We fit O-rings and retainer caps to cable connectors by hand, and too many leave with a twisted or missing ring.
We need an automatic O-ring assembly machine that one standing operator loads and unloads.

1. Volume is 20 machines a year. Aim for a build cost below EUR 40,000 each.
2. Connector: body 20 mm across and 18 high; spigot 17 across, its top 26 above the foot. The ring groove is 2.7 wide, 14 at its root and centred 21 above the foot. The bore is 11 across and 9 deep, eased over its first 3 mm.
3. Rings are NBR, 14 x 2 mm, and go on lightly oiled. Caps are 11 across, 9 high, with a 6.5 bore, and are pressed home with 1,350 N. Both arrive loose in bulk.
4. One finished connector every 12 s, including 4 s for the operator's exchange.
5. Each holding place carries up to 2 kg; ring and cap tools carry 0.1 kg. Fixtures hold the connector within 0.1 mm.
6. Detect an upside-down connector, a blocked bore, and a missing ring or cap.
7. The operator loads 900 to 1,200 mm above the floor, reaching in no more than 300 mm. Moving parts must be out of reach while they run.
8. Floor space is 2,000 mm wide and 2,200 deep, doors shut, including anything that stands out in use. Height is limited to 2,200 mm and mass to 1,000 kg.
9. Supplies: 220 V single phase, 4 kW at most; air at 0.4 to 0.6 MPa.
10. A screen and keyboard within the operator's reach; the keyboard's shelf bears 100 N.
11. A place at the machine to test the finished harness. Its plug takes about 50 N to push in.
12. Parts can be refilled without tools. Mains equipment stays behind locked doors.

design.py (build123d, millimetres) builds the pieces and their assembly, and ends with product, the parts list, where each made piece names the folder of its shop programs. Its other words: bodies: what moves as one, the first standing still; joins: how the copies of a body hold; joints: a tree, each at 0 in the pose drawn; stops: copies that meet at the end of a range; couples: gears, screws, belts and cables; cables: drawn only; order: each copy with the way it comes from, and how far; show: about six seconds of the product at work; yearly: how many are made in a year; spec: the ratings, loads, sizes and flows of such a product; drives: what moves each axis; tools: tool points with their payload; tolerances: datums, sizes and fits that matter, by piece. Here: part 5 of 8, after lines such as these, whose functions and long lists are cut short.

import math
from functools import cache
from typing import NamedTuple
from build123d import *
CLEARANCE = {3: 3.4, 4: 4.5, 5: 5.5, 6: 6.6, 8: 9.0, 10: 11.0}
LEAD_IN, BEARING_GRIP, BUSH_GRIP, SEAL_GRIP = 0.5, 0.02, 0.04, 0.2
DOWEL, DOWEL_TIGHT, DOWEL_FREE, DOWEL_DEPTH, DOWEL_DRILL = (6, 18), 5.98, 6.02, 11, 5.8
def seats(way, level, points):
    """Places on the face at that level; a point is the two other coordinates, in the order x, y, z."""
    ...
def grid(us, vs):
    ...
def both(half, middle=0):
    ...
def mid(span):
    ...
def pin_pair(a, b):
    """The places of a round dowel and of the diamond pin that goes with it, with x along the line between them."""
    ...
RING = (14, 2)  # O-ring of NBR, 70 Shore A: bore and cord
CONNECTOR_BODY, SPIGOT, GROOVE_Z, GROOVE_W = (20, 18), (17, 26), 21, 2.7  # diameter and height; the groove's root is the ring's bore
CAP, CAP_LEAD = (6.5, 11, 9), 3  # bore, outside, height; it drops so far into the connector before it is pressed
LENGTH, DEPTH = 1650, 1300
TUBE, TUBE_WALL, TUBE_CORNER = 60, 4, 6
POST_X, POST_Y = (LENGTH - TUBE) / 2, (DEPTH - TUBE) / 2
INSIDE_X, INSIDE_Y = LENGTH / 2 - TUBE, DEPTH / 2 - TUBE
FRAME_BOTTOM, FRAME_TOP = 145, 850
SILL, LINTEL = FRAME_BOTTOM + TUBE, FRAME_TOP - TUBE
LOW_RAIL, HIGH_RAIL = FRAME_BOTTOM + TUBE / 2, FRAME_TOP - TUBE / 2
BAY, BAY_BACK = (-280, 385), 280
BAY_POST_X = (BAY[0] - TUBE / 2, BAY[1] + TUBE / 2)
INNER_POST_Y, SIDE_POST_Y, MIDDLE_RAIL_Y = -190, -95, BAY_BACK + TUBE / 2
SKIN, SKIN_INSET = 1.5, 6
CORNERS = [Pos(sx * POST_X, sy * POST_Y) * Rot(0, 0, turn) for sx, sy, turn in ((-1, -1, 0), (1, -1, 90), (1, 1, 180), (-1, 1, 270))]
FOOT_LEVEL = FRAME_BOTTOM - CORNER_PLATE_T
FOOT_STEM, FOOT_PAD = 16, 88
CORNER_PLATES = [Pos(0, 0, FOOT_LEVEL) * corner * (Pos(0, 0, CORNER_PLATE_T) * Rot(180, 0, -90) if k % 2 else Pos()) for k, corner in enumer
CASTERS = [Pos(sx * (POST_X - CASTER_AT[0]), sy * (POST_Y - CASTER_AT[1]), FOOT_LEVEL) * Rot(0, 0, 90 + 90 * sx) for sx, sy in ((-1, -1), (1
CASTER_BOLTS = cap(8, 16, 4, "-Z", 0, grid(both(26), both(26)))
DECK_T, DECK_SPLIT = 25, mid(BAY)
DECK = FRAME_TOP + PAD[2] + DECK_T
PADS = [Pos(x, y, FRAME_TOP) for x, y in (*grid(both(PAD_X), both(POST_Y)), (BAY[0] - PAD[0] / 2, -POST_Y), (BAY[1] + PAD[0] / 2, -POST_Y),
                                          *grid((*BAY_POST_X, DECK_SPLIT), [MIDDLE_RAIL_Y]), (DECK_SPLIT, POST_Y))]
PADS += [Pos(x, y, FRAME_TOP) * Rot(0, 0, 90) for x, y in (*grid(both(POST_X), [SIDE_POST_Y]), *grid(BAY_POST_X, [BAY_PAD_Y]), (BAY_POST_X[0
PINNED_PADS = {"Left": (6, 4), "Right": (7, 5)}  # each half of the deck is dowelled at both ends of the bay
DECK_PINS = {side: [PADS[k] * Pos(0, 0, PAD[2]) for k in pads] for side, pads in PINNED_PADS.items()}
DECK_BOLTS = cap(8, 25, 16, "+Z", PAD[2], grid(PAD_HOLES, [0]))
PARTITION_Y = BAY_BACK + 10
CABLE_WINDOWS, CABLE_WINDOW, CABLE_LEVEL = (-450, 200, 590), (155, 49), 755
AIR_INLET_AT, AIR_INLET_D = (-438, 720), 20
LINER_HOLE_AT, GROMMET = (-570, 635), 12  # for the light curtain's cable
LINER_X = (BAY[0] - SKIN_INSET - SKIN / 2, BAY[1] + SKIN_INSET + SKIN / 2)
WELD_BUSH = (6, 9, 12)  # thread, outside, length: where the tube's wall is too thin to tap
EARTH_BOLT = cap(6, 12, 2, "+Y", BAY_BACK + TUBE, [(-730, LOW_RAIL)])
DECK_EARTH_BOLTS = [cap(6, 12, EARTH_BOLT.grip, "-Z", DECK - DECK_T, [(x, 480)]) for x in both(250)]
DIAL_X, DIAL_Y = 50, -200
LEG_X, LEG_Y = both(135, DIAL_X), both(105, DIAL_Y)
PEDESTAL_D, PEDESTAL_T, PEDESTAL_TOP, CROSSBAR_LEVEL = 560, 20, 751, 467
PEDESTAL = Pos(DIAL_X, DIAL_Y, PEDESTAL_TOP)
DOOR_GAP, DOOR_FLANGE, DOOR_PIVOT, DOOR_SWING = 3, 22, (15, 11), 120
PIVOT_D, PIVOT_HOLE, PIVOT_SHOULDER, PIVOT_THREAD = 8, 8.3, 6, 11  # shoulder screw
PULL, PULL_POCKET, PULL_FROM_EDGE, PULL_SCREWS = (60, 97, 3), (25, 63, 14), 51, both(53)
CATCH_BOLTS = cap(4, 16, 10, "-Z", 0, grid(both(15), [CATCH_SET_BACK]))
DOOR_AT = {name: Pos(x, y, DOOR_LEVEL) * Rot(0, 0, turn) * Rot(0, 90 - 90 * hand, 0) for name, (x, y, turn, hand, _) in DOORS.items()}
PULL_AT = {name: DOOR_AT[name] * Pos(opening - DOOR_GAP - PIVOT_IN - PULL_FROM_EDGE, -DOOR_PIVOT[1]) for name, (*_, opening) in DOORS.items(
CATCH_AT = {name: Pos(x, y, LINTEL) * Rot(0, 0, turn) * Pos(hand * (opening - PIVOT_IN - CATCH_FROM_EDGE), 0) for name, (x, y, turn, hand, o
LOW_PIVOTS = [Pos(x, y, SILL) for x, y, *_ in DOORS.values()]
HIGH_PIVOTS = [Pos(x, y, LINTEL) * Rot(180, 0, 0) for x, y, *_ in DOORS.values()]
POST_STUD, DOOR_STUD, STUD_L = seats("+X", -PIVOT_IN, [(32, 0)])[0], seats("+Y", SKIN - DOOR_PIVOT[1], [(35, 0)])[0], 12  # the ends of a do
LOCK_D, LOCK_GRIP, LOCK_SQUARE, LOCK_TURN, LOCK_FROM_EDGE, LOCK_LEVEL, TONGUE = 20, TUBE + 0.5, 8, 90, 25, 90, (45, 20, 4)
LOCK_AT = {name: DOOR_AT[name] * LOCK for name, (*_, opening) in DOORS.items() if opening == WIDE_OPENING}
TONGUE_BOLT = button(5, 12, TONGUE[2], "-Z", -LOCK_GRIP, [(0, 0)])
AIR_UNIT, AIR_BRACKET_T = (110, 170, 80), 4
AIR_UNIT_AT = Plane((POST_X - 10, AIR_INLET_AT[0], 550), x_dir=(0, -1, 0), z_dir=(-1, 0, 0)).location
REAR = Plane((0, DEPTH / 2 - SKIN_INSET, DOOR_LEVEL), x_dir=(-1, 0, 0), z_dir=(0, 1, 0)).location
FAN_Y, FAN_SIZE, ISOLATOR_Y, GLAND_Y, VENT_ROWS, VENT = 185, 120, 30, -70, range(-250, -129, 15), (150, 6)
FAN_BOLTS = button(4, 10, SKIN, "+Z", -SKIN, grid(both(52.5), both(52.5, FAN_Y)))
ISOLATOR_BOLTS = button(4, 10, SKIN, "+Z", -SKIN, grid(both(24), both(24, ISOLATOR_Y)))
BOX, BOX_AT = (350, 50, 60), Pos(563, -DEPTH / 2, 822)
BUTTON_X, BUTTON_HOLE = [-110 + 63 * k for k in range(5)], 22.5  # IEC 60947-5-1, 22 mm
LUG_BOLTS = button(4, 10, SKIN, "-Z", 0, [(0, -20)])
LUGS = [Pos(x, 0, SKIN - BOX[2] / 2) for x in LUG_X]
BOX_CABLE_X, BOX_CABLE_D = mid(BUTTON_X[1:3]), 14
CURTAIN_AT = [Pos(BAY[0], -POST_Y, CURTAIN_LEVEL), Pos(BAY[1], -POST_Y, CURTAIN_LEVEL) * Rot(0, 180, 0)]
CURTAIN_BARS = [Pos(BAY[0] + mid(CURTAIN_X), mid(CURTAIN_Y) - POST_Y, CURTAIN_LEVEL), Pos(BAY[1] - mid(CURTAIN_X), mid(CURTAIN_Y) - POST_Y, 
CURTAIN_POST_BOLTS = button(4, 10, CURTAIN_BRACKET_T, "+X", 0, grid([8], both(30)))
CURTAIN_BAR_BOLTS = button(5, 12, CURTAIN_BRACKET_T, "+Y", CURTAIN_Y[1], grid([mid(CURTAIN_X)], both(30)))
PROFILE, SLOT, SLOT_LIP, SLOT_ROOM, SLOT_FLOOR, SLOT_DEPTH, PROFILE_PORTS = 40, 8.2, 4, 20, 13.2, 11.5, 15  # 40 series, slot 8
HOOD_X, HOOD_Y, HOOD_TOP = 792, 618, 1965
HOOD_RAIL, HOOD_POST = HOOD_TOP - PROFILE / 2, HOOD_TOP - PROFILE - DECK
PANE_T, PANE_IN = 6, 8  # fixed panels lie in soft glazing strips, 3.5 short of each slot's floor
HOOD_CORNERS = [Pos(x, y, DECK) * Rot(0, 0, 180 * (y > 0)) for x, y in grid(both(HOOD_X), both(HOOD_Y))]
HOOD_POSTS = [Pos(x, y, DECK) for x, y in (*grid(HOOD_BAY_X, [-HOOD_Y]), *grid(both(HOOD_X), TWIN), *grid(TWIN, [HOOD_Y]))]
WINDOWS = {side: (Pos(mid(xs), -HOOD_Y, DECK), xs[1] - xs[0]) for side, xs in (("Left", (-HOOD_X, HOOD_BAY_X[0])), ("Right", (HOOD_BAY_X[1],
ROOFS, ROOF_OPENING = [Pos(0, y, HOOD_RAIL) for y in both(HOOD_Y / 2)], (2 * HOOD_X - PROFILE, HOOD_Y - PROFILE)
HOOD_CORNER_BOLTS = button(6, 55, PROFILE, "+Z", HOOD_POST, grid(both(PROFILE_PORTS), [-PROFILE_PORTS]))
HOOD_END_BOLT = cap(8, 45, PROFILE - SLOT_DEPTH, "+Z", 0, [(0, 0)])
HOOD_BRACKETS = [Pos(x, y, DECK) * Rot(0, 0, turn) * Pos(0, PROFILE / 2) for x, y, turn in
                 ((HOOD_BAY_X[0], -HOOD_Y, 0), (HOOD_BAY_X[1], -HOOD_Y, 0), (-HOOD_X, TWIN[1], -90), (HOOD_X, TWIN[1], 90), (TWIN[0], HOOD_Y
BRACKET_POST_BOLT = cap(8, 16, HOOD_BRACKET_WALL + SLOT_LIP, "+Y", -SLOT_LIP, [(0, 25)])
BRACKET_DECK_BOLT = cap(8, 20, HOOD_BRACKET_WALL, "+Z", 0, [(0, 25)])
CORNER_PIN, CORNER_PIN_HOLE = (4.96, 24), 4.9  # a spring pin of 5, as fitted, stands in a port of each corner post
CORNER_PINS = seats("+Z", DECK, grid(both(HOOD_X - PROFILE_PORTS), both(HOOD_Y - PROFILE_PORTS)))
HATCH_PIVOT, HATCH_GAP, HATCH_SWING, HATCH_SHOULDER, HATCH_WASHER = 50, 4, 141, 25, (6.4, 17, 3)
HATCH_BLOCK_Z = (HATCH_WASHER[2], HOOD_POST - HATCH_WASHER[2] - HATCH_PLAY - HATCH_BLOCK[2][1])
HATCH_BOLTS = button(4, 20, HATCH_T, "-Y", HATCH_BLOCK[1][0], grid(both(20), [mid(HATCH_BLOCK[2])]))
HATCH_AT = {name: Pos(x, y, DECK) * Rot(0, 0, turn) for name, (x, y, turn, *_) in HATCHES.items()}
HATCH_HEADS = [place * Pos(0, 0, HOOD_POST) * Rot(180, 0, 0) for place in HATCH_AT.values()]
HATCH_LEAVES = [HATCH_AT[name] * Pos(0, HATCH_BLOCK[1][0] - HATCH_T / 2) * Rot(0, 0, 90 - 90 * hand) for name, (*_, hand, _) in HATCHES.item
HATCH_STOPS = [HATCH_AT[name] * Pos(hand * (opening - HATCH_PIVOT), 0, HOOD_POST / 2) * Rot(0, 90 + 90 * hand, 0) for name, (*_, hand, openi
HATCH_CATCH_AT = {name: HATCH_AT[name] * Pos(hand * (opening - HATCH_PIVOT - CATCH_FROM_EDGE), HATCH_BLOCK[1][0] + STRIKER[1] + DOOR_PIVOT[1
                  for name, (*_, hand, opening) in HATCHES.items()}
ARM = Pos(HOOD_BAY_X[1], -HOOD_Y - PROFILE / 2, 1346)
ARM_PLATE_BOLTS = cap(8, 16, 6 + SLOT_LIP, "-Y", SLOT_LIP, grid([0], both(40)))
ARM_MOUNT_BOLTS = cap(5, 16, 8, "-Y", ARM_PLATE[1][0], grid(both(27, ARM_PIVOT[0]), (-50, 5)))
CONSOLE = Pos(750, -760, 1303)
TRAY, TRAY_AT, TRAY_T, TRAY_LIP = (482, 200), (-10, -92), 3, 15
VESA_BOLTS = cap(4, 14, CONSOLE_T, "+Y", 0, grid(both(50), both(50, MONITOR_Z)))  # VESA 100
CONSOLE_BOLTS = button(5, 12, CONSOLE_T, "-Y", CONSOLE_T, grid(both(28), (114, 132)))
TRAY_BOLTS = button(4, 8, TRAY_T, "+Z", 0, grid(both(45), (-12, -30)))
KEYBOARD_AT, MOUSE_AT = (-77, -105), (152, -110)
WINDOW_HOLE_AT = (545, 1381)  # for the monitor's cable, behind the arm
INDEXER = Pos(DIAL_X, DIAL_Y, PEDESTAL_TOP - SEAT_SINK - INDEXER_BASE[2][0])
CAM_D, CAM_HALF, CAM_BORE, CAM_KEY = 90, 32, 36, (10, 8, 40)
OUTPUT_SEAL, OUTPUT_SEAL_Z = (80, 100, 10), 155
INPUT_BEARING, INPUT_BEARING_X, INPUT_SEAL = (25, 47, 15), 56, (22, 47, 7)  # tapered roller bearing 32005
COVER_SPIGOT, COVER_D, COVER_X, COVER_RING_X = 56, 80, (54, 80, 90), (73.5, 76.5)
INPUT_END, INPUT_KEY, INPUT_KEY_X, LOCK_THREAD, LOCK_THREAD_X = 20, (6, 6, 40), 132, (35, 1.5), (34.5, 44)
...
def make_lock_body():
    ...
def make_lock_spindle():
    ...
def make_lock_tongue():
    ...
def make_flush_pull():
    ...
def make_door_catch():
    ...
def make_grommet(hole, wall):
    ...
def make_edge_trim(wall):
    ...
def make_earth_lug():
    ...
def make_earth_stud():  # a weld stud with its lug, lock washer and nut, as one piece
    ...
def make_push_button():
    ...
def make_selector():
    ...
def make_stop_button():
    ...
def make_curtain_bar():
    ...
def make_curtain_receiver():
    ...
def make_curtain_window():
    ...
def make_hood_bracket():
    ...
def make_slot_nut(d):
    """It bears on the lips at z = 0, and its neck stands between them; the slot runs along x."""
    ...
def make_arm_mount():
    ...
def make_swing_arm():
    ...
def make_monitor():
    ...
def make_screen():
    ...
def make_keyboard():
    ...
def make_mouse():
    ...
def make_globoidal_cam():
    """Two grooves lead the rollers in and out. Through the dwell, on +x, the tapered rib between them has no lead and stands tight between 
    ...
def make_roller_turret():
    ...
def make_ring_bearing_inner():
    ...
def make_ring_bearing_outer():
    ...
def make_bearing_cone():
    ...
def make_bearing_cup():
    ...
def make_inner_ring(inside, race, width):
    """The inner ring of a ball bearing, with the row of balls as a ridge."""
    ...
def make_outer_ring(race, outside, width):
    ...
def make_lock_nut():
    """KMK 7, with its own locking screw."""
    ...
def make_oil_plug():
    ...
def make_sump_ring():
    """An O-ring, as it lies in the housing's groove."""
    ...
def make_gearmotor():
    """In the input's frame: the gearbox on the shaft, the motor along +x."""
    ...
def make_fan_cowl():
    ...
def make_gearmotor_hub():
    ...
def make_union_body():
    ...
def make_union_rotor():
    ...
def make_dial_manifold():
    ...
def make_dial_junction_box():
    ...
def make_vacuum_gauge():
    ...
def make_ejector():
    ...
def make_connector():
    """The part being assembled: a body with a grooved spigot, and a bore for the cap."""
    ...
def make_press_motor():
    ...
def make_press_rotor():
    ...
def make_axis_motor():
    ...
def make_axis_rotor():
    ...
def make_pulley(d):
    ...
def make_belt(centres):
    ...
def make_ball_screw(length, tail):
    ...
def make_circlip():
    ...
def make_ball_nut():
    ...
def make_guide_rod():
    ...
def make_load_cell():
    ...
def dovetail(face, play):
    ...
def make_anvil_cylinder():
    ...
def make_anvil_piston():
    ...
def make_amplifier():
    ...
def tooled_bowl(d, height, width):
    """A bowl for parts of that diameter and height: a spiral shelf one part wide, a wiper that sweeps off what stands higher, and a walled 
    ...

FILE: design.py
def make_cap_bowl():
    return tooled_bowl(CAP[1], CAP[2], CAP_RUN_W)


def shuttle_guide(play):
    return [(SHUTTLE_Y + u, SHUTTLE_SLIDE[2][1] - v) for u, v in dovetail(0, play)][::-1]


SHUTTLE_ROD = (SHUTTLE_Y, mid(SHUTTLE_SLIDE[2]))

def make_shuttle_slide():
    xs = SHUTTLE_SLIDE[0]
    with BuildPart() as part:
        block(*SHUTTLE_SLIDE)
        prism(shuttle_guide(0), "X", xs)
        bore(8.1, (-SHUTTLE_STROKE - 0.05, 8.05), SHUTTLE_ROD, "+X")
        bore(4.1, (xs[0], 0), SHUTTLE_ROD, "+X")
        threaded(SHUTTLE_SLIDE_BOLTS)
    return part.part


def make_shuttle_table():
    end, ys, (low, top) = SHUTTLE_SLIDE[0][0], both(14, SHUTTLE_Y), SHUTTLE_SLIDE[2]
    with BuildPart() as part:
        block((end - 7, SHUTTLE[0][1]), ys, (top + 0.1, SHUTTLE[2][0]))
        prism(shuttle_guide(0.05), "X", (end - 1, SHUTTLE[0][1]), mode=Mode.SUBTRACT)
        block((end - 7, end - 1), ys, (low + 1, SHUTTLE[2][0]))
        boss(4, (end - 1, 0), SHUTTLE_ROD, "+X")
        boss(8, (0, 8), SHUTTLE_ROD, "+X")
        threaded(SHUTTLE_BOLTS)
    return part.part


def make_oil_wick():
    length, width, height = WICK
    with BuildPart() as part:
        with BuildSketch():
            SlotOverall(length + SEAL_GRIP, width + SEAL_GRIP, rotation=90)
        extrude(amount=-height)
    return part.part


@cache
def make_feed_sensor():
    with BuildPart() as part:
        boss(EYE_D, (0, EYE_L))
    return part.part


def make_hopper():
    with BuildPart() as part:
        block(both(35), both(35), (0, HOPPER_BOLTS.grip))
        boss(30, (0, 190))
        block((-30, 30), both(30), (190, 236))  # its vibrator
        for wall, mode in ((0, Mode.ADD), (1.5, Mode.SUBTRACT)):
            prism([(-25 + wall, 236 + wall), (125 + 9 * wall, 236 + wall), (125 + 9 * wall, 256), (95 - wall, 256), (130 - wall, 280), (130 - wall, 305 + wall), (-45 + wall, 305 + wall), (-45 + wall, 262)],
                  "Y", both(55 - wall), mode=mode)
        block(both(12, LEVEL_EYE[0]), (LEVEL_EYE[1], -54), (283, 287))
        boss(18, (250, 300), LEVEL_EYE)  # its level sensor looks down into the bowl
        clearance(HOPPER_BOLTS)
    return part.part


CAMERA_LEVEL = STAND_H + 21


@cache
def make_camera():
    with BuildPart() as part:
        block(both(STAND_HALF), both(STAND_HALF), (STAND_H, STAND_H + CAMERA_BOLTS.grip))
        block(both(14.5), (-3, 45), (STAND_H + CAMERA_BOLTS.grip, CAMERA_LEVEL + 15))
        boss(29, (45, 103), (0, CAMERA_LEVEL), "+Y")  # C-mount lens
        boss(84, (99, 115), (0, CAMERA_LEVEL), "+Y")  # ring light
        bore(68, (109, 115), (0, CAMERA_LEVEL), "+Y")
        bore(22, (90, 115), (0, CAMERA_LEVEL), "+Y")
        clearance(CAMERA_BOLTS)
    return part.part


@cache
def make_mirror():
    """It stands on the far end of its foot, clear of the screws; the face looks along -y and up."""
    half, foot, rise = STAND_HALF, STAND_H + CAMERA_BOLTS.grip, CAMERA_LEVEL - STAND_H - CAMERA_BOLTS.grip
    with BuildPart() as part:
        prism([(-half, STAND_H), (MIRROR_Y + rise + 3, STAND_H), (MIRROR_Y + rise + 3, CAMERA_LEVEL + rise), (MIRROR_Y + rise, CAMERA_LEVEL + rise), (MIRROR_Y - rise, foot), (-half, foot)], "X", both(half))
        clearance(CAMERA_BOLTS)
    return part.part


def make_oil_valve():
    with BuildPart() as part:
        block((-15, 31), (OILER_Y[1], 15), (260, 340))
        revolved([(1.5, RUN + 20), (3, 217), (8, 222), (10, 260)])
        boss(38, (-14, 10), (46, 306), "+Y")  # the dosing knob
        threaded(OILER_BOLTS)
    return part.part


def make_oil_cup():
    with BuildPart() as part:
        block((-25, 45), (OILER_Y[1], 45), (525, 552))
        boss(50, (552, 690), (8, 16))
        block((-45, 60), (5, 27), (575, 600))
        rounds(seats("-X", 0, [(16, 645), (16, 678)]), 12, (0, 85))  # air fittings
        rounds(seats("+Z", 0, [(40, 16), (54, 16)]), 8, (552, 618))
        threaded(OIL_CUP_BOLTS)
    return part.part


def make_tester():
    with BuildPart() as part:
        block(both(20), both(43), (0, TESTER_BOLTS.grip))
        prism(rounded(both(41), both(28)), "Z", (0, 118), outside=4)
        clearance(TESTER_BOLTS)
    return part.part


@cache
def make_test_socket():
    with BuildPart() as part:
        revolved([(9, -85), (11.5, -82), (11.5, 0)])
        bore(SPIGOT[0] + 0.1, (-85, -55))
        threaded(SOCKET_BOLT)
    return part.part


# ---------------------------------------------------------------- Controls


@cache
def make_panel_unit(name):
    width, height, deep = AIR_UNIT if name == "Air unit" else PANEL_UNITS[name][:3]
    with BuildPart() as part:
        block(both(width / 2), both(height / 2), (0, deep))
        block(both(10), both(height / 2 + 13), (0, TAB_T))
        block(both(width / 2 - 6), (8 - height / 2, -10), (deep, deep + 10))  # terminals
        block(both(width / 2 - 8), (height / 2 - 30, height / 2 - 12), (deep - 1, deep), Mode.SUBTRACT)  # display
        clearance(tab_bolts(height))
    return part.part


@cache
def make_rail_unit(name):
    width, height, deep = RAIL_UNITS[name]
    lips, _, top, t = DIN_RAIL
    with BuildPart() as part:
        block(both(width / 2), both(height / 2), (top - 4, deep - 16))
        block(both(width / 2), both(min(height / 2 - 8, 22)), (deep - 16, deep))
        block(both(width / 2), both(lips / 2), (top - t, top), Mode.SUBTRACT)
        block(both(width / 2), both(lips / 2 - 2), (0, top), Mode.SUBTRACT)
    return part.part


def make_din_rail():
    lips, web, top, t = DIN_RAIL
    with BuildPart() as part:
        block(DIN_X, both(web / 2, RAIL_ROW), (0, top))
        block(DIN_X, both(lips / 2, RAIL_ROW), (top - t, top))
        block(DIN_X, both(web / 2 - t, RAIL_ROW), (t, top), Mode.SUBTRACT)
        clearance(DIN_BOLTS)
    return part.part


@cache
def make_wire_duct():
    width, height, t = DUCT
    with BuildPart() as part:
        block(both(DUCT_L / 2), both(width / 2), (0, height))
        block(both(DUCT_L / 2), both(width / 2 - t), (t, height), Mode.SUBTRACT)
        with Locations((0, 0, height)), GridLocations(DUCT_PITCH, 0, DUCT_L // DUCT_PITCH - 2, 1):
            Box(DUCT_SLOT, width, 2 * height - 24, mode=Mode.SUBTRACT)
        clearance(DUCT_BOLTS)
        slots(DUCT_ENDS, CLEARANCE[DUCT_BOLTS.d], DUCT_FLOAT, (0, t))
    return part.part


def make_fan():
    span = (-SKIN - 38, -SKIN)
    with BuildPart() as part:
        prism(rounded(both(FAN_SIZE / 2), both(FAN_SIZE / 2, FAN_Y)), "Z", span, outside=6)
        bore(FAN_SIZE - 6, span, (0, FAN_Y))
        boss(50, (span[0], span[1] - 3), (0, FAN_Y))
        with Locations((0, FAN_Y, mid(span))), PolarLocations(40, 5), Locations(Rot(35, 0, 0)):
            Box(36, 34, 1.5)
        threaded(FAN_BOLTS)
    return part.part


def make_isolator():
    with BuildPart() as part:
        block(both(30), both(30, ISOLATOR_Y), (-SKIN - 60, -SKIN))
        boss(19, (-SKIN, 22), (0, ISOLATOR_Y))
        threaded(ISOLATOR_BOLTS)
    return part.part


@cache
def make_gland(bore_d):
    with BuildPart() as part:
        extrude(*hexagon(24, (0, 6)))
        revolved([(10, -10), (10, 6), (11.5, 6), (11.5, 18), (8, 23)])
        bore(bore_d, (-10, 23))
    return part.part


# ================================================================ Where the screws go: name: (screws, the body that carries them)

UP, DOWN = Rot(0, 0, 0), Rot(180, 0, 0)
CARRIERS = {"press": "ram", "transfer": "transfer", "traverse": "traverse"}
LIFTS = {"pick": "pick lift", "place": "place lift", "ring": "ring lift"}
BRACKET_POSTS = [bracket * BRACKET_POST_BOLT.seats[0] for bracket in HOOD_BRACKETS]
HOOD_RAILS = {"front": Pos(0, -HOOD_Y, HOOD_RAIL), "rear": Pos(0, HOOD_Y, HOOD_RAIL) * Rot(0, 0, 180),
              "left": Pos(-HOOD_X, 0, HOOD_RAIL) * Rot(0, 0, -90), "right": Pos(HOOD_X, 0, HOOD_RAIL) * Rot(0, 0, 90)}
SWITCH_PLACES = [SWITCH_RAILS[0] * Pos(x, 0) for x in SWITCH_X]
HATCH_BLOCKS = {name: [place * Pos(0, 0, z) for z in HATCH_BLOCK_Z] for name, place in HATCH_AT.items()}

FIXINGS = {
    "casters": (CASTER_BOLTS.at(*CASTERS), "frame"),
    "deck": (DECK_BOLTS.at(*PADS), "frame"),
    "backplate high": (BACKPLATE_HIGH.at(BACK), "frame"),
    "backplate low": (BACKPLATE_LOW.at(BACK), "frame"),
    **{f"earth {n}": (bolts, "frame") for n, bolts in enumerate((EARTH_BOLT, *DECK_EARTH_BOLTS), 1)},
    "DIN rail": (DIN_BOLTS.at(BACK), "frame"),
    "ducts": (DUCT_BOLTS.at(*[BACK * Pos(0, y) for y in DUCT_ROWS]), "frame"),
    **{name: (tab_bolts(height).at(*[BACK * place for place in panel_places(name)]), "frame") for name, (_, height, *_) in PANEL_UNITS.items()},
    "fan": (FAN_BOLTS.at(REAR), "frame"),
    "isolator": (ISOLATOR_BOLTS.at(REAR), "frame"),
    "air unit": (tab_bolts(AIR_UNIT[1]).at(AIR_UNIT_AT), "frame"),
    **{f"{name} lock": (TONGUE_BOLT.at(place), f"{name} lock") for name, place in LOCK_AT.items()},
    **{f"{name} catch": (CATCH_BOLTS.at(place), "frame") for name, place in {**CATCH_AT, **HATCH_CATCH_AT}.items()},
    "button box": (LUG_BOLTS.at(*[BOX_AT * lug for lug in LUGS]), "frame"),
    **{f"curtain bar {n}": (CURTAIN_BAR_BOLTS.at(place), "frame") for n, place in enumerate(CURTAIN_AT, 1)},
    **{f"curtain {n}": (CURTAIN_POST_BOLTS.at(place), "frame") for n, place in enumerate(CURTAIN_AT, 1)},
    # Hood and console
    "brackets to deck": (BRACKET_DECK_BOLT.at(*HOOD_BRACKETS), "frame"),
    **{f"bracket {n}": (BRACKET_POST_BOLT.at(place), "frame") for n, place in enumerate(HOOD_BRACKETS, 1)},
    **{f"{name} rail": (HOOD_END_BOLT.at(*[place * seat for seat in seats("-Y", PROFILE / 2, grid(both(HOOD_X) if name in ("front", "rear") else [0], [0]))]), "frame") for name, place in HOOD_RAILS.items()},
    "hood corners": (HOOD_CORNER_BOLTS.at(*HOOD_CORNERS), "frame"),
    "hood posts": (HOOD_END_BOLT.at(*[post * Pos(0, 0, HOOD_POST) for post in HOOD_POSTS]), "frame"),
    **{name: (HATCH_BOLTS.at(*places), name) for name, places in HATCH_BLOCKS.items()},
    "arm plate": (ARM_PLATE_BOLTS.at(ARM), "frame"),
    "arm mount": (ARM_MOUNT_BOLTS.at(ARM), "frame"),
    "monitor": (VESA_BOLTS.at(CONSOLE), "console"),
    "tray": (TRAY_BOLTS.at(CONSOLE), "console"),
    "console": (CONSOLE_BOLTS.at(CONSOLE), "console"),
    # Indexer and dial
    "inner ring": (INNER_RING_BOLTS.at(OUTPUT), "dial"),
    "outer ring": (OUTER_RING_BOLTS.at(INDEXER), "frame"),
    "turret": (TURRET_BOLTS.at(OUTPUT), "dial"),
    **{f"cover {n}": (COVER_BOLTS.at(INDEXER * place), "frame") for n, place in enumerate(COVERS, 1)},
    "gearmotor": (GEARMOTOR_BOLTS.at(INDEXER * INPUT), "frame"),
    "housing": (HOUSING_BOLTS.at(INDEXER), "frame"),
    "indexer": (INDEXER_BOLTS.at(INDEXER), "frame"),
    "dial": (DIAL_BOLTS.at(DIAL), "dial"),
    "tool plate": (TOOL_PLATE_BOLTS.at(DIAL), "dial"),
    **{f"{name} {n}": (bolts.at(DIAL * nest), "dial") for n, nest in enumerate(NESTS, 1) for name, bolts in (("insert", INSERT_BOLTS), ("post", NEST_POST_BOLT), ("ejector", EJECTOR_BOLTS))},
    "nests": (NEST_BOLTS.at(*[DIAL * nest for nest in NESTS]), "dial"),
    "dial boxes": (DIAL_BOX_BOLTS.at(DIAL * MANIFOLD_AT, DIAL * DIAL_IO_AT), "dial"),
    "union": (UNION_BOLTS.at(DIAL), "dial"),
    "union table": (TABLE_BOLTS.at(DIAL), "dial"),
    "torque arm": (TORQUE_ARM_BOLTS.at(UNION), "frame"),
    "fork": (FORK_BOLTS.at(UNION), "frame"),
    "union lug": (UNION_LUG_BOLT.at(UNION), "frame"),
    # The three belt drives
    **{f"{name} motor": (MOTOR_BOLTS.at(MOTORS[name]), "frame") for name in DRIVES},
    **{f"{name} motor pulley": (PULLEY_BOLT.at(MOTORS[name]), f"{name} rotor") for name in DRIVES},
    **{f"{name} screw pulley": (PULLEY_BOLT.at(place), f"{name} screw") for name, (place, *_) in DRIVES.items()},
    **{f"{name} lid": (lid_bolts(box).at(place), "frame") for name, (place, _, box, *_) in DRIVES.items()},
    **{f"{name} nut": (NUT_BOLTS.at(nut), CARRIERS[name]) for name, (*_, nut) in DRIVES.items()},
    # Press and anvil
    **{name: (bolts.at(PRESS), "frame") for name, bolts in (("column top", COLUMN_TOP_BOLTS), ("column foot", COLUMN_FOOT_BOLTS), ("press", PRESS_FOOT_BOLTS), ("nose", NOSE_BOLTS),
                                                            ("neck", NECK_BOLTS), ("press head", PRESS_HEAD_BOLTS), ("plaque", NAME_PLATE_BOLTS))},
    **{name: (bolts.at(PRESS), "ram") for name, bolts in (("ram", RAM_BOLT), ("guide rods", GUIDE_ROD_BOLTS), ("load cell", CELL_BOLTS), ("punch", PUNCH_BOLTS))},
    **{name: (bolts.at(BACKUP), "frame") for name, bolts in (("backup", BACKUP_BOLTS), ("riser", RISER_BOLTS), ("backup plate", BACKUP_PLATE_BOLTS), ("amplifier", AMPLIFIER_BOLTS),
                                                             ("sensor arm", SENSOR_ARM_BOLT), ("dwell bracket", DWELL_BRACKET_BOLTS))},
    "anvil": (ANVIL_BOLT.at(BACKUP), "anvil"),
    # Linear axes
    **{f"{name} rails": (rail_bolts(rail).at(*[place * at for at in rail_places(length, rail)]), "frame") for name, (place, length, rail, _) in AXES.items()},
    **{f"{name} bearing block": (BEARING_BLOCK_BOLTS.at(place), "frame") for name, (place, *_) in AXES.items()},
    **{f"{name} tail block": (TAIL_BLOCK_BOLTS.at(TAILS[name]), "frame") for name in AXES},
    **{f"{name} belt box": (AXIS_BOX_BOLTS.at(DRIVES[name][0]), "frame") for name in AXES},
    **{f"{name} cover head": (COVER_BOLTS_MOTOR.at(place), "frame") for name, (place, *_) in AXES.items()},
    **{f"{name} cover tail": (COVER_BOLTS_TAIL.at(TAILS[name]), "frame") for name in AXES},
    **{f"{name} saddle": (SADDLE_BOLTS.at(SADDLES[name]), name) for name in AXES},
    **{f"{name} ears": (EAR_BOLTS.at(SADDLES[name]), name) for name in AXES},
    **{f"switch rail {n}": (SWITCH_RAIL_BOLTS.at(TRANSFER * place), "frame") for n, place in enumerate(SWITCH_RAILS, 1)},
    "switches": (SWITCH_BOLTS.at(*[TRANSFER * place for place in SWITCH_PLACES]), "frame"),
    "flag": (FLAG_BOLTS.at(SADDLES["transfer"]), "transfer"),
    **{f"transfer foot {n}": (TRANSFER_FOOT_BOLTS.at(place), "frame") for n, place in enumerate(TRANSFER_FEET, 1)},
    "transfer posts": (TRANSFER_POST_BOLTS.at(*TRANSFER_POSTS), "frame"),
    "transfer": (TRANSFER_DECK_BOLTS.at(*TRANSFER_FEET), "frame"),
    "chain shelf": (CHAIN_SHELF_BOLTS.at(*TRANSFER_POSTS), "frame"),
    "chain's fixed end": (CHAIN_FIXED_BOLTS, "frame"),
    "chain's moving end": (CHAIN_MOVING_BOLTS, "transfer"),
    **{f"{name} {n}": (bolts.at(place), "frame") for n, place in enumerate(PILLARS, 1) for name, bolts in (("pillar foot", PILLAR_FOOT_BOLTS), ("gusset foot", GUSSET_FOOT_BOLTS), ("gusset", GUSSET_BOLTS))},
    "pillars": (PILLAR_BOLTS.at(*PILLARS), "frame"),
    "traverse": (PILLAR_DECK_BOLTS.at(*PILLARS), "frame"),
    "hose tray": (HOSE_TRAY_BOLTS.at(TRAVERSE), "frame"),
    "hose clamp": (HOSE_CLAMP_BOLTS.at(TRAVERSE * HOSE_CLAMP), "frame"),
    # Heads
    **{name: (bolts.at(HEAD), "transfer") for name, bolts in (("cross shelf", CROSS_SHELF_BOLTS), ("cross slide", CROSS_BOLTS), ("chain bracket", CHAIN_BRACKET_BOLTS))},
    **{name: (bolts.at(HEAD), "cross") for name, bolts in (("head plate", HEAD_PLATE_BOLTS), ("pick slide", SLIDE_BOLTS.at(PICK_SLIDE)), ("guided cylinder", GUIDED_BOLTS.at(PLACE_LIFT)),
                                                           ("bore camera", BORE_CAMERA_BOLTS.at(BORE_CAMERA)), ("head valve", HEAD_VALVE_BOLTS.at(HEAD_VALVE)))},
    "part sensors": (PART_SENSOR_BOLTS.at(*[HEAD * PICK_LIFT * place for place in PART_SENSORS]), "pick lift"),
    "ring block": (RING_BLOCK_BOLTS.at(RING_HEAD), "traverse"),
    "ring slide": (SLIDE_BOLTS.at(RING_HEAD * RING_SLIDE), "traverse"),
    "ring valve": (HEAD_VALVE_BOLTS.at(RING_HEAD * RING_VALVE), "traverse"),
    **{f"{name} gripper": (GRIPPER_BOLTS.at(place), LIFTS[name]) for name, place in GRIPPERS.items()},
    **{f"{name} hanger": (HANGER_BOLTS.at(place), LIFTS[name]) for name, place in GRIPPERS.items()},
    **{f"{name} finger {n}": (FINGER_BOLTS.at(place * jaw), f"{name} jaw {n}") for name, place in GRIPPERS.items() for n, jaw in enumerate(JAWS[name], 1)},
    "stripper cylinder": (STRIPPER_CYLINDER_BOLTS.at(GRIPPERS["ring"]), "ring lift"),
    "stripper": (STRIPPER_BOLT.at(GRIPPERS["ring"]), "stripper"),

    # Feeders and stands
    "stands": (STAND_BOLTS.at(*STANDS), "frame"),
    "feed nests": (SEPARATOR_BOLTS.at(CAP_FEED, MIDWAY), "frame"),
    **{name: (bolts.at(RING_FEED), "frame") for name, bolts in (("ring nest", RING_NEST_BOLTS), ("shuttle slide", SHUTTLE_SLIDE_BOLTS), ("nest lid", NEST_LID_BOLTS))},
    "shuttle": (SHUTTLE_BOLTS.at(RING_FEED), "shuttle"),
    "cameras": (CAMERA_BOLTS.at(*CAMERAS, *MIRRORS), "frame"),
    "vibrators": (VIBRATOR_BOLTS.at(*FEEDS), "frame"),
    "tracks": (TRACK_BOLTS.at(*FEEDS), "frame"),
    "track cover": (TRACK_COVER_BOLTS.at(*TRACK_COVERS), "frame"),
    "bowls": (BOWL_BOLTS.at(*BOWLS), "frame"),
    "hopper": (HOPPER_BOLTS.at(HOPPER), "frame"),
    **{name: (bolts.at(OILER), "frame") for name, bolts in (("oiler foot", OILER_FOOT_BOLTS), ("oiler", OILER_DECK_BOLTS), ("oil valve", OILER_BOLTS), ("oil cup", OIL_CUP_BOLTS))},
    **{name: (bolts.at(TEST), "frame") for name, bolts in (("test stand", TEST_DECK_BOLTS), ("test column", TEST_COLUMN_BOLTS), ("test uprights", TEST_UPRIGHT_BOLT.at(*TEST_UPRIGHTS)),
                                                           ("test head", TEST_HEAD_BOLTS), ("harness bar", TEST_BAR_BOLTS), ("test sockets", SOCKET_BOLT.at(*SOCKETS)))},
    "tester": (TESTER_BOLTS.at(TESTER), "frame"),
}

# name: the pins' places, the copy that they are pressed into, its body
ROUND_PINS = {
    "turret": ([OUTPUT * pin for pin in TURRET_PIN], "Output shaft-1", "dial"),
    "dial": ([DIAL * pin for pin in DIAL_PIN], "Output shaft-1", "dial"),
    "tool plate": ([DIAL * pin for pin in TOOL_PLATE_PINS], "Dial-1", "dial"),
    **{f"{name} {what}": ([place * pin for pin in pins(length)], f"{name.title()} beam-1", "frame") for name, (place, length, *_) in AXES.items() for what, pins in (("rail", rail_pins), ("blocks", block_pins))},
}
# The second pin of each pair is a diamond pin, which takes up the error in their pitch.
PIN_PAIRS = {
    **{f"nest {n}": ([DIAL * nest * pin for pin in NEST_PINS], "Tool plate-1", "dial") for n, nest in enumerate(NESTS, 1)},
    **{f"insert {n}": ([DIAL * nest * pin for pin in INSERT_PINS], f"Nest base-{n}", "dial") for n, nest in enumerate(NESTS, 1)},
    "housing": ([INDEXER * pin for pin in HOUSING_PINS], "Indexer base-1", "frame"),
    "indexer": ([INDEXER * pin for pin in INDEXER_PINS], "Pedestal plate-1", "frame"),
    **{name: (pins, "Right deck-1" if name == "traverse" else "Left deck-1", "frame") for name, pins in STATION_PINS.items()},
}
# Each pin: name of its group, place, the copy that it is pressed into, body
DOWELS = [(name, place, holder, body) for name, (places, holder, body) in ROUND_PINS.items() for place in places]
PAIRED = [[(name, place, holder, body) for place in pin_pair(*places)] for name, (places, holder, body) in PIN_PAIRS.items()]
PAIRED += [[(f"{side} deck", place, f"Deck pad-{k + 1}", "frame") for place, k in zip(pin_pair(*DECK_PINS[side]), pads)] for side, pads in PINNED_PADS.items()]
PINS = {"Dowel": DOWELS + [pair[0] for pair in PAIRED], "Diamond pin": [pair[1] for pair in PAIRED]}
PIN_COPIES = {f"{piece}-{n}": pin for piece, pins in PINS.items() for n, pin in enumerate(pins, 1)}


def screws(d, length, head="Screw"):
    """Every screw of one size, in its place."""
    screw = make_screw(d, length) if head == "Screw" else make_button_screw(d, length)
    return [seat * Pos(0, 0, bolts.grip) * screw for bolts, _ in FIXINGS.values() if (bolts.d, bolts.length, bolts.head) == (d, length, head) for seat in bolts.seats]


def button_screws(d, length):
    return screws(d, length, "Button screw")


def screw_names():
    counts, names = {}, {}
    for key, (bolts, _) in FIXINGS.items():
        first = counts.get(bolts.name, 0)
        counts[bolts.name] = first + len(bolts.seats)
        names[key] = [f"{bolts.name}-{first + k + 1}" for k in range(len(bolts.seats))]
    return names


SCREW_NAMES = screw_names()
BUTTONS = [BOX_AT * seat for seat in seats("-Y", -BOX[1], grid(BUTTON_X, [0]))]
GLANDS = [REAR * Pos(0, GLAND_Y), seats("+X", LENGTH / 2 - SKIN_INSET, [AIR_INLET_AT])[0]]
STOP_SENSOR = BACKUP * Pos(STOP_SENSOR_X, SENSOR_ROD_AT[1], SENSOR_ARM[2][1])
DWELL_SENSOR = BACKUP * seats("+X", DWELL_BRACKET_X + DWELL_BRACKET_T, [DWELL_SENSOR_AT])[0]
SENSOR_FACES = [STOP_SENSOR * Pos(0, 0, DIAL.position.Z - SENSING_GAP - STOP_SENSOR.position.Z), DWELL_SENSOR * Pos(0, 0, DIAL_X + TIMING_CAM[1][0][1] - SENSING_GAP - DWELL_SENSOR.position.X)]
TAIL_BEARINGS = [tail * Pos(-TAIL_BLOCK_L, 0) * ALONG_SCREW * Pos(0, 0, -TAIL_BEARING[2]) for tail in TAILS.values()]
THRUST_BEARINGS = [place * Pos(0, 0, -THRUST_SEAT) for place, *_ in DRIVES.values()]
THRUST_RACE, TAIL_RACE = 18, 15
FITTED = (0, 2, 3)  # the nests that have passed the ring station
TRANSFER_STOP = TRANSFER * HEAD_BUFFER.seats[0]
BUSH_SEATS = [*LOW_PIVOTS, *HIGH_PIVOTS, *BACKPLATE_LOW.at(BACK).seats, *EARTH_BOLT.seats, *BACKPLATE_HIGH.at(BACK).seats]
EARTH_SEATS = [bolts.seats[0] for bolts in (EARTH_BOLT, *DECK_EARTH_BOLTS)]
HATCH_PIVOTS = [*HATCH_AT.values(), *HATCH_HEADS]
*SMALL_DECK_HOLES, LARGE_DECK_HOLE = DECK_HOLES.values()
CAP_GRIPPERS = [GRIPPERS[name] for name in ("pick", "place")]


def pulley_key(d):
    return Pos(d / 2 - 0.6 * PULLEY_KEY[d][1], 0, PULLEY_KEY_Z) * make_key(*PULLEY_KEY[d])


def hangers(name):
    return [GRIPPERS[name] * Pos(0, y, GRIPPER_PLATE[2][1] + HANGERS[name]) * DOWN for y in HANGER_Y]


if __name__ == "__main__":
    assembly = Compound(children=[
        *[place * make_corner_plate() for place in CORNER_PLATES],  # Corner plate
        *[Pos(0, 0, FRAME_BOTTOM) * corner * make_corner_post() for corner in CORNERS],  # Corner post
        *[Rot(0, 0, turn) * Pos(0, -POST_Y, LOW_RAIL) * make_long_sill() for turn in (0, 180)],  # Long sill
        *[Rot(0, 0, turn) * Pos(0, -POST_X, LOW_RAIL) * make_side_sill() for turn in (-90, 90)],  # Side sill
        *[Pos(0, MIDDLE_RAIL_Y, z) * make_middle_rail() for z in (LOW_RAIL, HIGH_RAIL)],  # Middle rail
        *[Pos(x, -INSIDE_Y, z) * make_cross_rail() for x, z in grid((*BAY_POST_X, *LEG_X), [LOW_RAIL]) + grid(BAY_POST_X, [HIGH_RAIL])],  # Cross rail
        *[Pos(x, -POST_Y, SILL) * make_bay_post() for x in BAY_POST_X],  # Bay post
        *[Pos(x, y, SILL) * make_short_post() for x, y in grid(BAY_POST_X, [INNER_POST_Y]) + grid(both(POST_X), [SIDE_POST_Y])],  # Short post
        Pos(-INSIDE_X, -POST_Y, HIGH_RAIL) * make_left_lintel(),  # Left lintel-1
        Pos(INSIDE_X, -POST_Y, HIGH_RAIL) * make_right_lintel(),  # Right lintel-1
        Pos(0, POST_Y, HIGH_RAIL) * Rot(0, 0, 180) * make_rear_lintel(),  # Rear lintel-1
        *[Rot(0, 0, turn) * Pos(0, -POST_X, HIGH_RAIL) * make_side_lintel() for turn in (-90, 90)],  # Side lintel
        *[Pos(x, y, SILL) * make_pedestal_leg() for x, y in grid(LEG_X, LEG_Y)],  # Pedestal leg
        *[Pos(DIAL_X, y, CROSSBAR_LEVEL) * make_long_crossbar() for y in LEG_Y],  # Long crossbar
        *[Pos(x, DIAL_Y, CROSSBAR_LEVEL) * make_short_crossbar() for x in LEG_X],  # Short crossbar
        PEDESTAL * make_pedestal_plate(),  # Pedestal plate-1
        Pos() * make_pedestal_tie(),  # Pedestal tie-1
        *[pad * make_deck_pad() for pad in PADS],  # Deck pad
        *[BOX_AT * lug * make_box_lug() for lug in LUGS],  # Box lug
        Pos(0, 0, SILL) * make_floor(),  # Floor-1
        Pos(0, (BAY_BACK + TUBE + INSIDE_Y) / 2, FRAME_BOTTOM + SKIN_INSET) * make_rear_floor(),  # Rear floor-1
        Pos(0, PARTITION_Y, SILL + SKIN) * make_partition(),  # Partition-1
        *[Pos(x, -INSIDE_Y, SILL + SKIN) * make_bay_liner() for x in LINER_X],  # Bay liner
        *[seats(side, x, [LINER_HOLE_AT])[0] * make_grommet(GROMMET, SKIN) for side, x in zip(("+X", "-X"), LINER_X)],  # Liner grommet
        *[seats(side, y, [(BOX_AT.position.X + BOX_CABLE_X, HIGH_RAIL)])[0] * make_grommet(BOX_CABLE_D, TUBE_WALL) for side, y in zip(("-Y", "+Y"), both((TUBE - TUBE_WALL) / 2, -POST_Y))],  # Lintel grommet
        *[Pos(x, PARTITION_Y + SKIN / 2, CABLE_LEVEL) * make_edge_trim(SKIN) for x in CABLE_WINDOWS],  # Partition trim
        *[seat * Pos(0, 0, -WELD_BUSH[2]) * make_sleeve(*WELD_BUSH) for seat in BUSH_SEATS],  # Weld bush
        *[seat * make_earth_lug() for seat in EARTH_SEATS],  # Earth lug
        *[place * stud * make_earth_stud() for stud in (POST_STUD, DOOR_STUD) for place in DOOR_AT.values()],  # Earth stud
        Pos(SKIN_INSET + SKIN / 2 - LENGTH / 2, -INSIDE_Y, SILL) * make_left_panel(),  # Left panel-1
        Pos(LENGTH / 2 - SKIN_INSET - SKIN / 2, -INSIDE_Y, SILL) * make_right_panel(),  # Right panel-1
        REAR * make_rear_panel(),  # Rear panel-1
        *[Pos(corner.position) * make_foot() for corner in CORNERS],  # Levelling foot
        *[Pos(0, 0, FOOT_LEVEL - 14.8) * corner * make_nut(FOOT_STEM, 24, 14.8) for corner in CORNERS],  # Foot nut
        *[caster * make_caster_plate() for caster in CASTERS],  # Caster plate
        *[caster * make_caster_fork() for caster in CASTERS],  # Caster fork
        *[caster * make_caster_wheel() for caster in CASTERS],  # Caster wheel
        Pos(0, 0, DECK) * make_left_deck(),  # Left deck-1
        Pos(0, 0, DECK) * make_right_deck(),  # Right deck-1
        *[Pos(x, y, DECK - DECK_T / 2) * make_grommet(d, DECK_T) for x, y, d in SMALL_DECK_HOLES],  # Deck grommet
        Pos(*LARGE_DECK_HOLE[:2], DECK - DECK_T / 2) * make_grommet(LARGE_DECK_HOLE[2], DECK_T),  # Feeder grommet-1
        *[seat * Pos(0, 0, -CORNER_PIN[1] / 2) * make_pin(*CORNER_PIN) for seat in CORNER_PINS],  # Corner pin

        DOOR_AT["left door"] * make_left_door(),  # Left door-1
        DOOR_AT["right door"] * make_right_door(),  # Right door-1
        *[place * make_wide_door() for place in list(DOOR_AT.values())[2:]],  # Wide door
        *[place * make_shoulder_screw(PIVOT_SHOULDER) for place in LOW_PIVOTS + HIGH_PIVOTS],  # Door pivot
        *[place * make_sleeve(8.4, 16, DOOR_GAP) for place in LOW_PIVOTS + HIGH_PIVOTS],  # Door washer
        *[place * make_flush_pull() for place in PULL_AT.values()],  # Flush pull
        *[place * seat * make_tapping_screw() for place in PULL_AT.values() for seat in seats("-Y", -1, grid([0], PULL_SCREWS))],  # Pull screw
        *[place * make_door_catch() for place in (*CATCH_AT.values(), *HATCH_CATCH_AT.values())],  # Door catch
        *[place * make_lock_body() for place in LOCK_AT.values()],  # Lock body
        *[place * make_lock_spindle() for place in LOCK_AT.values()],  # Lock spindle
        *[place * make_lock_tongue() for place in LOCK_AT.values()],  # Lock tongue
        *[place * Pos(0, 0, -SKIN - 5) * make_nut(LOCK_D, 24, 5) for place in LOCK_AT.values()],  # Lock nut
        BOX_AT * make_button_box(),  # Button box-1
        *[place * make_push_button() for place in BUTTONS[:3]],  # Push button
        BUTTONS[3] * make_selector(),  # Selector-1
        BUTTONS[4] * make_stop_button(),  # Stop button-1
        BUTTONS[4] * make_sleeve(22.3, 52, 1),  # Stop collar-1
        *[place * Pos(0, 0, -SKIN - 6) * make_nut(22, 26, 6) for place in BUTTONS],  # Button nut
        *[place * make_curtain_bracket() for place in CURTAIN_AT],  # Curtain bracket
        CURTAIN_BARS[0] * make_curtain_bar(),  # Curtain bar-1
        CURTAIN_BARS[1] * make_curtain_receiver(),  # Curtain receiver-1
        *[place * make_curtain_window() for place in CURTAIN_BARS],  # Curtain window

        *[place * make_hood_corner_post() for place in HOOD_CORNERS],  # Hood corner post
        *[place * make_hood_post() for place in HOOD_POSTS],  # Hood post
        HOOD_RAILS["front"] * make_hood_front_rail(),  # Hood front rail-1
        HOOD_RAILS["rear"] * make_hood_rear_rail(),  # Hood rear rail-1
        *[HOOD_RAILS[side] * make_hood_side_rail() for side in ("left", "right")],  # Hood side rail
        Pos(0, 0, HOOD_RAIL) * make_hood_cross_rail(),  # Hood cross rail-1
        WINDOWS["Left"][0] * make_left_window(),  # Left window-1
        WINDOWS["Right"][0] * make_right_window(),  # Right window-1
        seats("+Y", -HOOD_Y, [WINDOW_HOLE_AT])[0] * make_grommet(GROMMET, PANE_T),  # Window grommet-1
        *[place * make_side_hatch() for place in HATCH_LEAVES[:4]],  # Side hatch
        *[place * make_rear_hatch() for place in HATCH_LEAVES[4:]],  # Rear hatch
        *[place * make_pivot_block() for places in HATCH_BLOCKS.values() for place in places],  # Pivot block
        *[place * Pos(0, 0, HATCH_WASHER[2]) * make_shoulder_screw(HATCH_SHOULDER) for place in HATCH_PIVOTS],  # Hatch pivot
        *[place * make_sleeve(*HATCH_WASHER) for place in HATCH_PIVOTS],  # Hatch washer
        *[place * Pos(0, 0, -SLOT_LIP) * make_slot_nut(6) for place in HATCH_HEADS],  # Hatch nut
        *[place * make_hatch_stop() for place in HATCH_STOPS],  # Hatch stop
        *[place * make_striker() for place in HATCH_CATCH_AT.values()],  # Striker
        *[place * make_roof_panel() for place in ROOFS],  # Roof panel
        WINDOWS["Left"][0] * make_window_strip(WINDOWS["Left"][1]),  # Left window strip-1
        WINDOWS["Right"][0] * make_window_strip(WINDOWS["Right"][1]),  # Right window strip-1
        *[place * make_roof_strip() for place in ROOFS],  # Roof strip
        *[place * make_hood_bracket() for place in HOOD_BRACKETS],  # Hood bracket
        *[Pos(seat.position) * Plane((0, 0, 0), x_dir=(0, 0, 1), z_dir=seat.z_axis.direction).location * make_slot_nut(8) for seat in BRACKET_POSTS + ARM_PLATE_BOLTS.at(ARM).seats],  # Slot nut
        ARM * make_arm_plate(),  # Arm plate-1
        ARM * make_arm_mount(),  # Arm mount-1
        ARM * make_swing_arm(),  # Swing arm-1
        CONSOLE * make_console_bracket(),  # Console bracket-1
        CONSOLE * make_keyboard_tray(),  # Keyboard tray-1
        CONSOLE * make_monitor(),  # Monitor-1
        CONSOLE * make_screen(),  # Screen-1
        CONSOLE * Pos(*KEYBOARD_AT, TRAY_T) * make_keyboard(),  # Keyboard-1
        CONSOLE * Pos(*MOUSE_AT, TRAY_T) * make_mouse(),  # Mouse-1

        INDEXER * make_indexer_base(),  # Indexer base-1
        INDEXER * make_indexer_housing(),  # Indexer housing-1
        INDEXER * make_sump_ring(),  # Sump ring-1
        INDEXER * OIL_PLUGS.seats[0] * make_oil_plug(),  # Drain plug-1
        INDEXER * OIL_PLUGS.seats[1] * make_oil_plug(),  # Sight glass-1
        INDEXER * OIL_PLUGS.seats[2] * make_oil_plug(),  # Filler plug-1
        INPUT_TURNED * make_input_shaft(),  # Input shaft-1
        INPUT_TURNED * make_globoidal_cam(),  # Globoidal cam-1
        INPUT_TURNED * Pos(CAM_BORE / 2 - 0.6 * CAM_KEY[1], 0) * make_key(*CAM_KEY),  # Cam key-1
        INPUT_TURNED * Pos(INPUT_END / 2 - 0.6 * INPUT_KEY[1], 0, INPUT_KEY_X) * make_key(*INPUT_KEY),  # Motor key-1
        *[INPUT_TURNED * side * Pos(0, 0, CAM_HALF) * make_lock_nut() for side in (UP, DOWN)],  # Cam lock nut
        *[INPUT_TURNED * side * Pos(0, 0, INPUT_BEARING_X) * make_bearing_cone() for side in (UP, DOWN)],  # Bearing cone
        *[INDEXER * end * Pos(0, 0, INPUT_BEARING_X) * make_bearing_cup() for end in SHAFT_ENDS],  # Bearing cup
        *[INDEXER * cover * make_cover_shim() for cover in COVERS],  # Cover shim
        *[INDEXER * cover * make_input_cover() for cover in COVERS],  # Input cover
        *[INDEXER * cover * Pos(0, 0, mid(COVER_RING_X)) * make_o_ring(52, 2) for cover in COVERS],  # Cover ring
        *[INDEXER * end * Pos(0, 0, COVER_X[2] - INPUT_SEAL[2]) * make_lip_seal(*INPUT_SEAL) for end in SHAFT_ENDS],  # Input seal
        INPUT_TURNED * make_timing_cam(),  # Timing cam-1
        INPUT_TURNED * seats("+X", INPUT_END / 2 + 7, [(0, TIMING_SCREW_X)])[0] * make_set_screw(6, 8),  # Timing screw-1
        INDEXER * INPUT * make_gearmotor(),  # Gearmotor-1
        INDEXER * INPUT * make_fan_cowl(),  # Fan cowl-1
        INPUT_TURNED * make_gearmotor_hub(),  # Gearmotor hub-1
        OUTPUT * make_output_shaft(),  # Output shaft-1
        OUTPUT * make_roller_turret(),  # Roller turret-1

        OUTPUT * make_ring_bearing_inner(),  # Ring bearing inner-1
        INDEXER * make_ring_bearing_outer(),  # Ring bearing outer-1
        INDEXER * Pos(0, 0, OUTPUT_SEAL_Z) * make_lip_seal(*OUTPUT_SEAL),  # Output seal-1
        *[place * Pos(0, 0, -DOWEL[1] / 2) * make_pin(*DOWEL) for _, place, *_ in PINS["Dowel"]],  # Dowel
        *[place * Pos(0, 0, -DOWEL[1] / 2) * make_diamond_pin() for _, place, *_ in PINS["Diamond pin"]],  # Diamond pin

        DIAL * make_dial(),  # Dial-1
        DIAL * make_tool_plate(),  # Tool plate-1
        *[DIAL * nest * make_nest_base() for nest in NESTS],  # Nest base
        *[DIAL * nest * make_nest_insert() for nest in NESTS],  # Nest insert
        *[DIAL * nest * Pos(NEST_POST_X, 0) * make_nest_post() for nest in NESTS],  # Nest post
        *[DIAL * nest * make_ejector() for nest in NESTS],  # Ejector
        *[DIAL * nest * Pos(0, 0, NEST_SEAT_Z) * make_connector() for nest in NESTS],  # Connector
        *[DIAL * NESTS[k] * Pos(0, 0, NEST_SEAT_Z + GROOVE_Z) * make_o_ring(*RING) for k in FITTED],  # Fitted ring
        DIAL * NESTS[0] * Pos(0, 0, NEST_SEAT_Z + SPIGOT[1] - CAP[2]) * make_sleeve(*CAP),  # Fitted cap-1
        DIAL * MANIFOLD_AT * make_dial_manifold(),  # Dial manifold-1
        DIAL * MANIFOLD_AT * make_vacuum_gauge(),  # Vacuum gauge-1
        DIAL * DIAL_IO_AT * make_dial_junction_box(),  # Dial junction box-1
        *[DIAL * seat * make_hex_spacer(TABLE_LEG, TABLE_LEGS.length) for seat in TABLE_LEGS.seats],  # Table leg
        DIAL * make_union_table(),  # Union table-1
        DIAL * Pos(0, 0, UNION_FOOT) * make_union_rotor(),  # Union rotor-1
        UNION * make_union_body(),  # Union body-1
        UNION * make_torque_arm(),  # Torque arm-1
        UNION * make_torque_fork(),  # Torque fork-1

        PRESS_DRIVE * make_press_belt_box(),  # Press belt box-1
        PRESS_DRIVE * make_press_belt_lid(),  # Press belt lid-1
        *[DRIVES[name][0] * make_axis_belt_box() for name in AXES],  # Axis belt box
        *[DRIVES[name][0] * make_axis_belt_lid() for name in AXES],  # Axis belt lid
        MOTORS["press"] * make_press_motor(),  # Press motor-1
        MOTORS["press"] * make_press_rotor(),  # Press rotor-1
        *[MOTORS[name] * make_axis_motor() for name in AXES],  # Axis motor
        *[MOTORS[name] * make_axis_rotor() for name in AXES],  # Axis rotor
        *[place * bar * make_nut_bar() for place in MOTORS.values() for bar in NUT_BARS],  # Nut bar
        *[place * pulley_key(MOTOR_SHAFT) for place in MOTORS.values()],  # Rotor key
        *[place * pulley_key(SCREW_END) for place, *_ in DRIVES.values()],  # Spindle key
        *[place * make_pulley(MOTOR_SHAFT) for place in MOTORS.values()],  # Motor pulley
        *[place * make_pulley(SCREW_END) for place, *_ in DRIVES.values()],  # Screw pulley
        *[place * Pos(0, 0, PULLEY_Z[1]) * make_sleeve(5.3, 20, 1.5) for place in (*MOTORS.values(), *[drive[0] for drive in DRIVES.values()])],  # End washer
        PRESS_DRIVE * make_belt(PRESS_CENTRES),  # Press belt-1
        *[DRIVES[name][0] * make_belt(AXIS_CENTRES) for name in AXES],  # Axis belt
        *[place * make_inner_ring(THRUST_BEARING[0], THRUST_RACE, THRUST_BEARING[2]) for place in THRUST_BEARINGS],  # Thrust inner
        *[place * make_outer_ring(THRUST_RACE, *THRUST_BEARING[1:]) for place in THRUST_BEARINGS],  # Thrust outer
        *[place * Pos(0, 0, THRUST_BEARING[2]) * make_sleeve(*THRUST_SHIM) for place in THRUST_BEARINGS],  # Thrust shim
        *[place * Pos(0, 0, THRUST_BEARING[2]) * make_nut(SCREW_JOURNAL, 18, 6) for place in THRUST_BEARINGS],  # Bearing nut
        *[place * make_inner_ring(TAIL_BEARING[0], TAIL_RACE, TAIL_BEARING[2]) for place in TAIL_BEARINGS],  # Tail inner
        *[place * make_outer_ring(TAIL_RACE, *TAIL_BEARING[1:]) for place in TAIL_BEARINGS],  # Tail outer
        *[place * Pos(0, 0, -CIRCLIP[2]) * make_circlip() for place in TAIL_BEARINGS],  # Circlip
        PRESS_DRIVE * make_ball_screw(PRESS_SCREW_L, tail=False),  # Press screw-1
        DRIVES["transfer"][0] * make_ball_screw(TRANSFER_L - TAIL_BLOCK_L, tail=True),  # Transfer screw-1
        DRIVES["traverse"][0] * make_ball_screw(TRAVERSE_L - TAIL_BLOCK_L, tail=True),  # Traverse screw-1
        DRIVES["press"][-1] * make_ball_nut(),  # Press nut-1
        DRIVES["transfer"][-1] * make_ball_nut(),  # Transfer nut-1
        DRIVES["traverse"][-1] * make_ball_nut(),  # Traverse nut-1

        PRESS * make_press_foot(),  # Press foot-1
        PRESS * make_press_column(),  # Press column-1
        PRESS * make_press_plate(),  # Press plate-1
        PRESS * make_press_neck(),  # Press neck-1
        PRESS * make_press_nose(),  # Press nose-1
        PRESS * make_press_tube(),  # Press tube-1
        PRESS * make_press_head(),  # Press head-1
        PRESS * make_head_plaque(),  # Head plaque-1
        PRESS * Pos(0, 0, NOSE_H - RAM_BUSH[2]) * make_sleeve(RAM_BUSH[0], RAM_BUSH[1] + BUSH_GRIP, RAM_BUSH[2]),  # Ram bush-1
        *[PRESS * Pos(x, y, -ROD_BUSH[2]) * make_sleeve(ROD_BUSH[0] + 0.05, ROD_BUSH[1] + BUSH_GRIP, ROD_BUSH[2]) for x, y in GUIDE_RODS],  # Rod bush
        PRESS * make_ram(),  # Ram-1
        PRESS * make_ram_coupling(),  # Ram coupling-1
        PRESS * make_guide_plate(),  # Guide plate-1
        *[PRESS * seat * DOWN * make_guide_rod() for seat in GUIDE_ROD_BOLTS.seats],  # Guide rod
        PRESS * make_load_cell(),  # Load cell-1
        PRESS * make_punch(),  # Punch-1
        BACKUP * make_backup_base(),  # Backup base-1
        BACKUP * make_backup_riser(),  # Backup riser-1
        BACKUP * make_anvil_cylinder(),  # Anvil cylinder-1
        BACKUP * make_anvil_piston(),  # Anvil piston-1
        BACKUP * Pos(0, 0, ANVIL_Z - ANVIL_SHIM[2]) * make_sleeve(*ANVIL_SHIM),  # Anvil shim-1
        BACKUP * make_anvil(),  # Anvil-1
        BACKUP * make_backup_plate(),  # Backup plate-1
        BACKUP * make_amplifier(),  # Amplifier-1
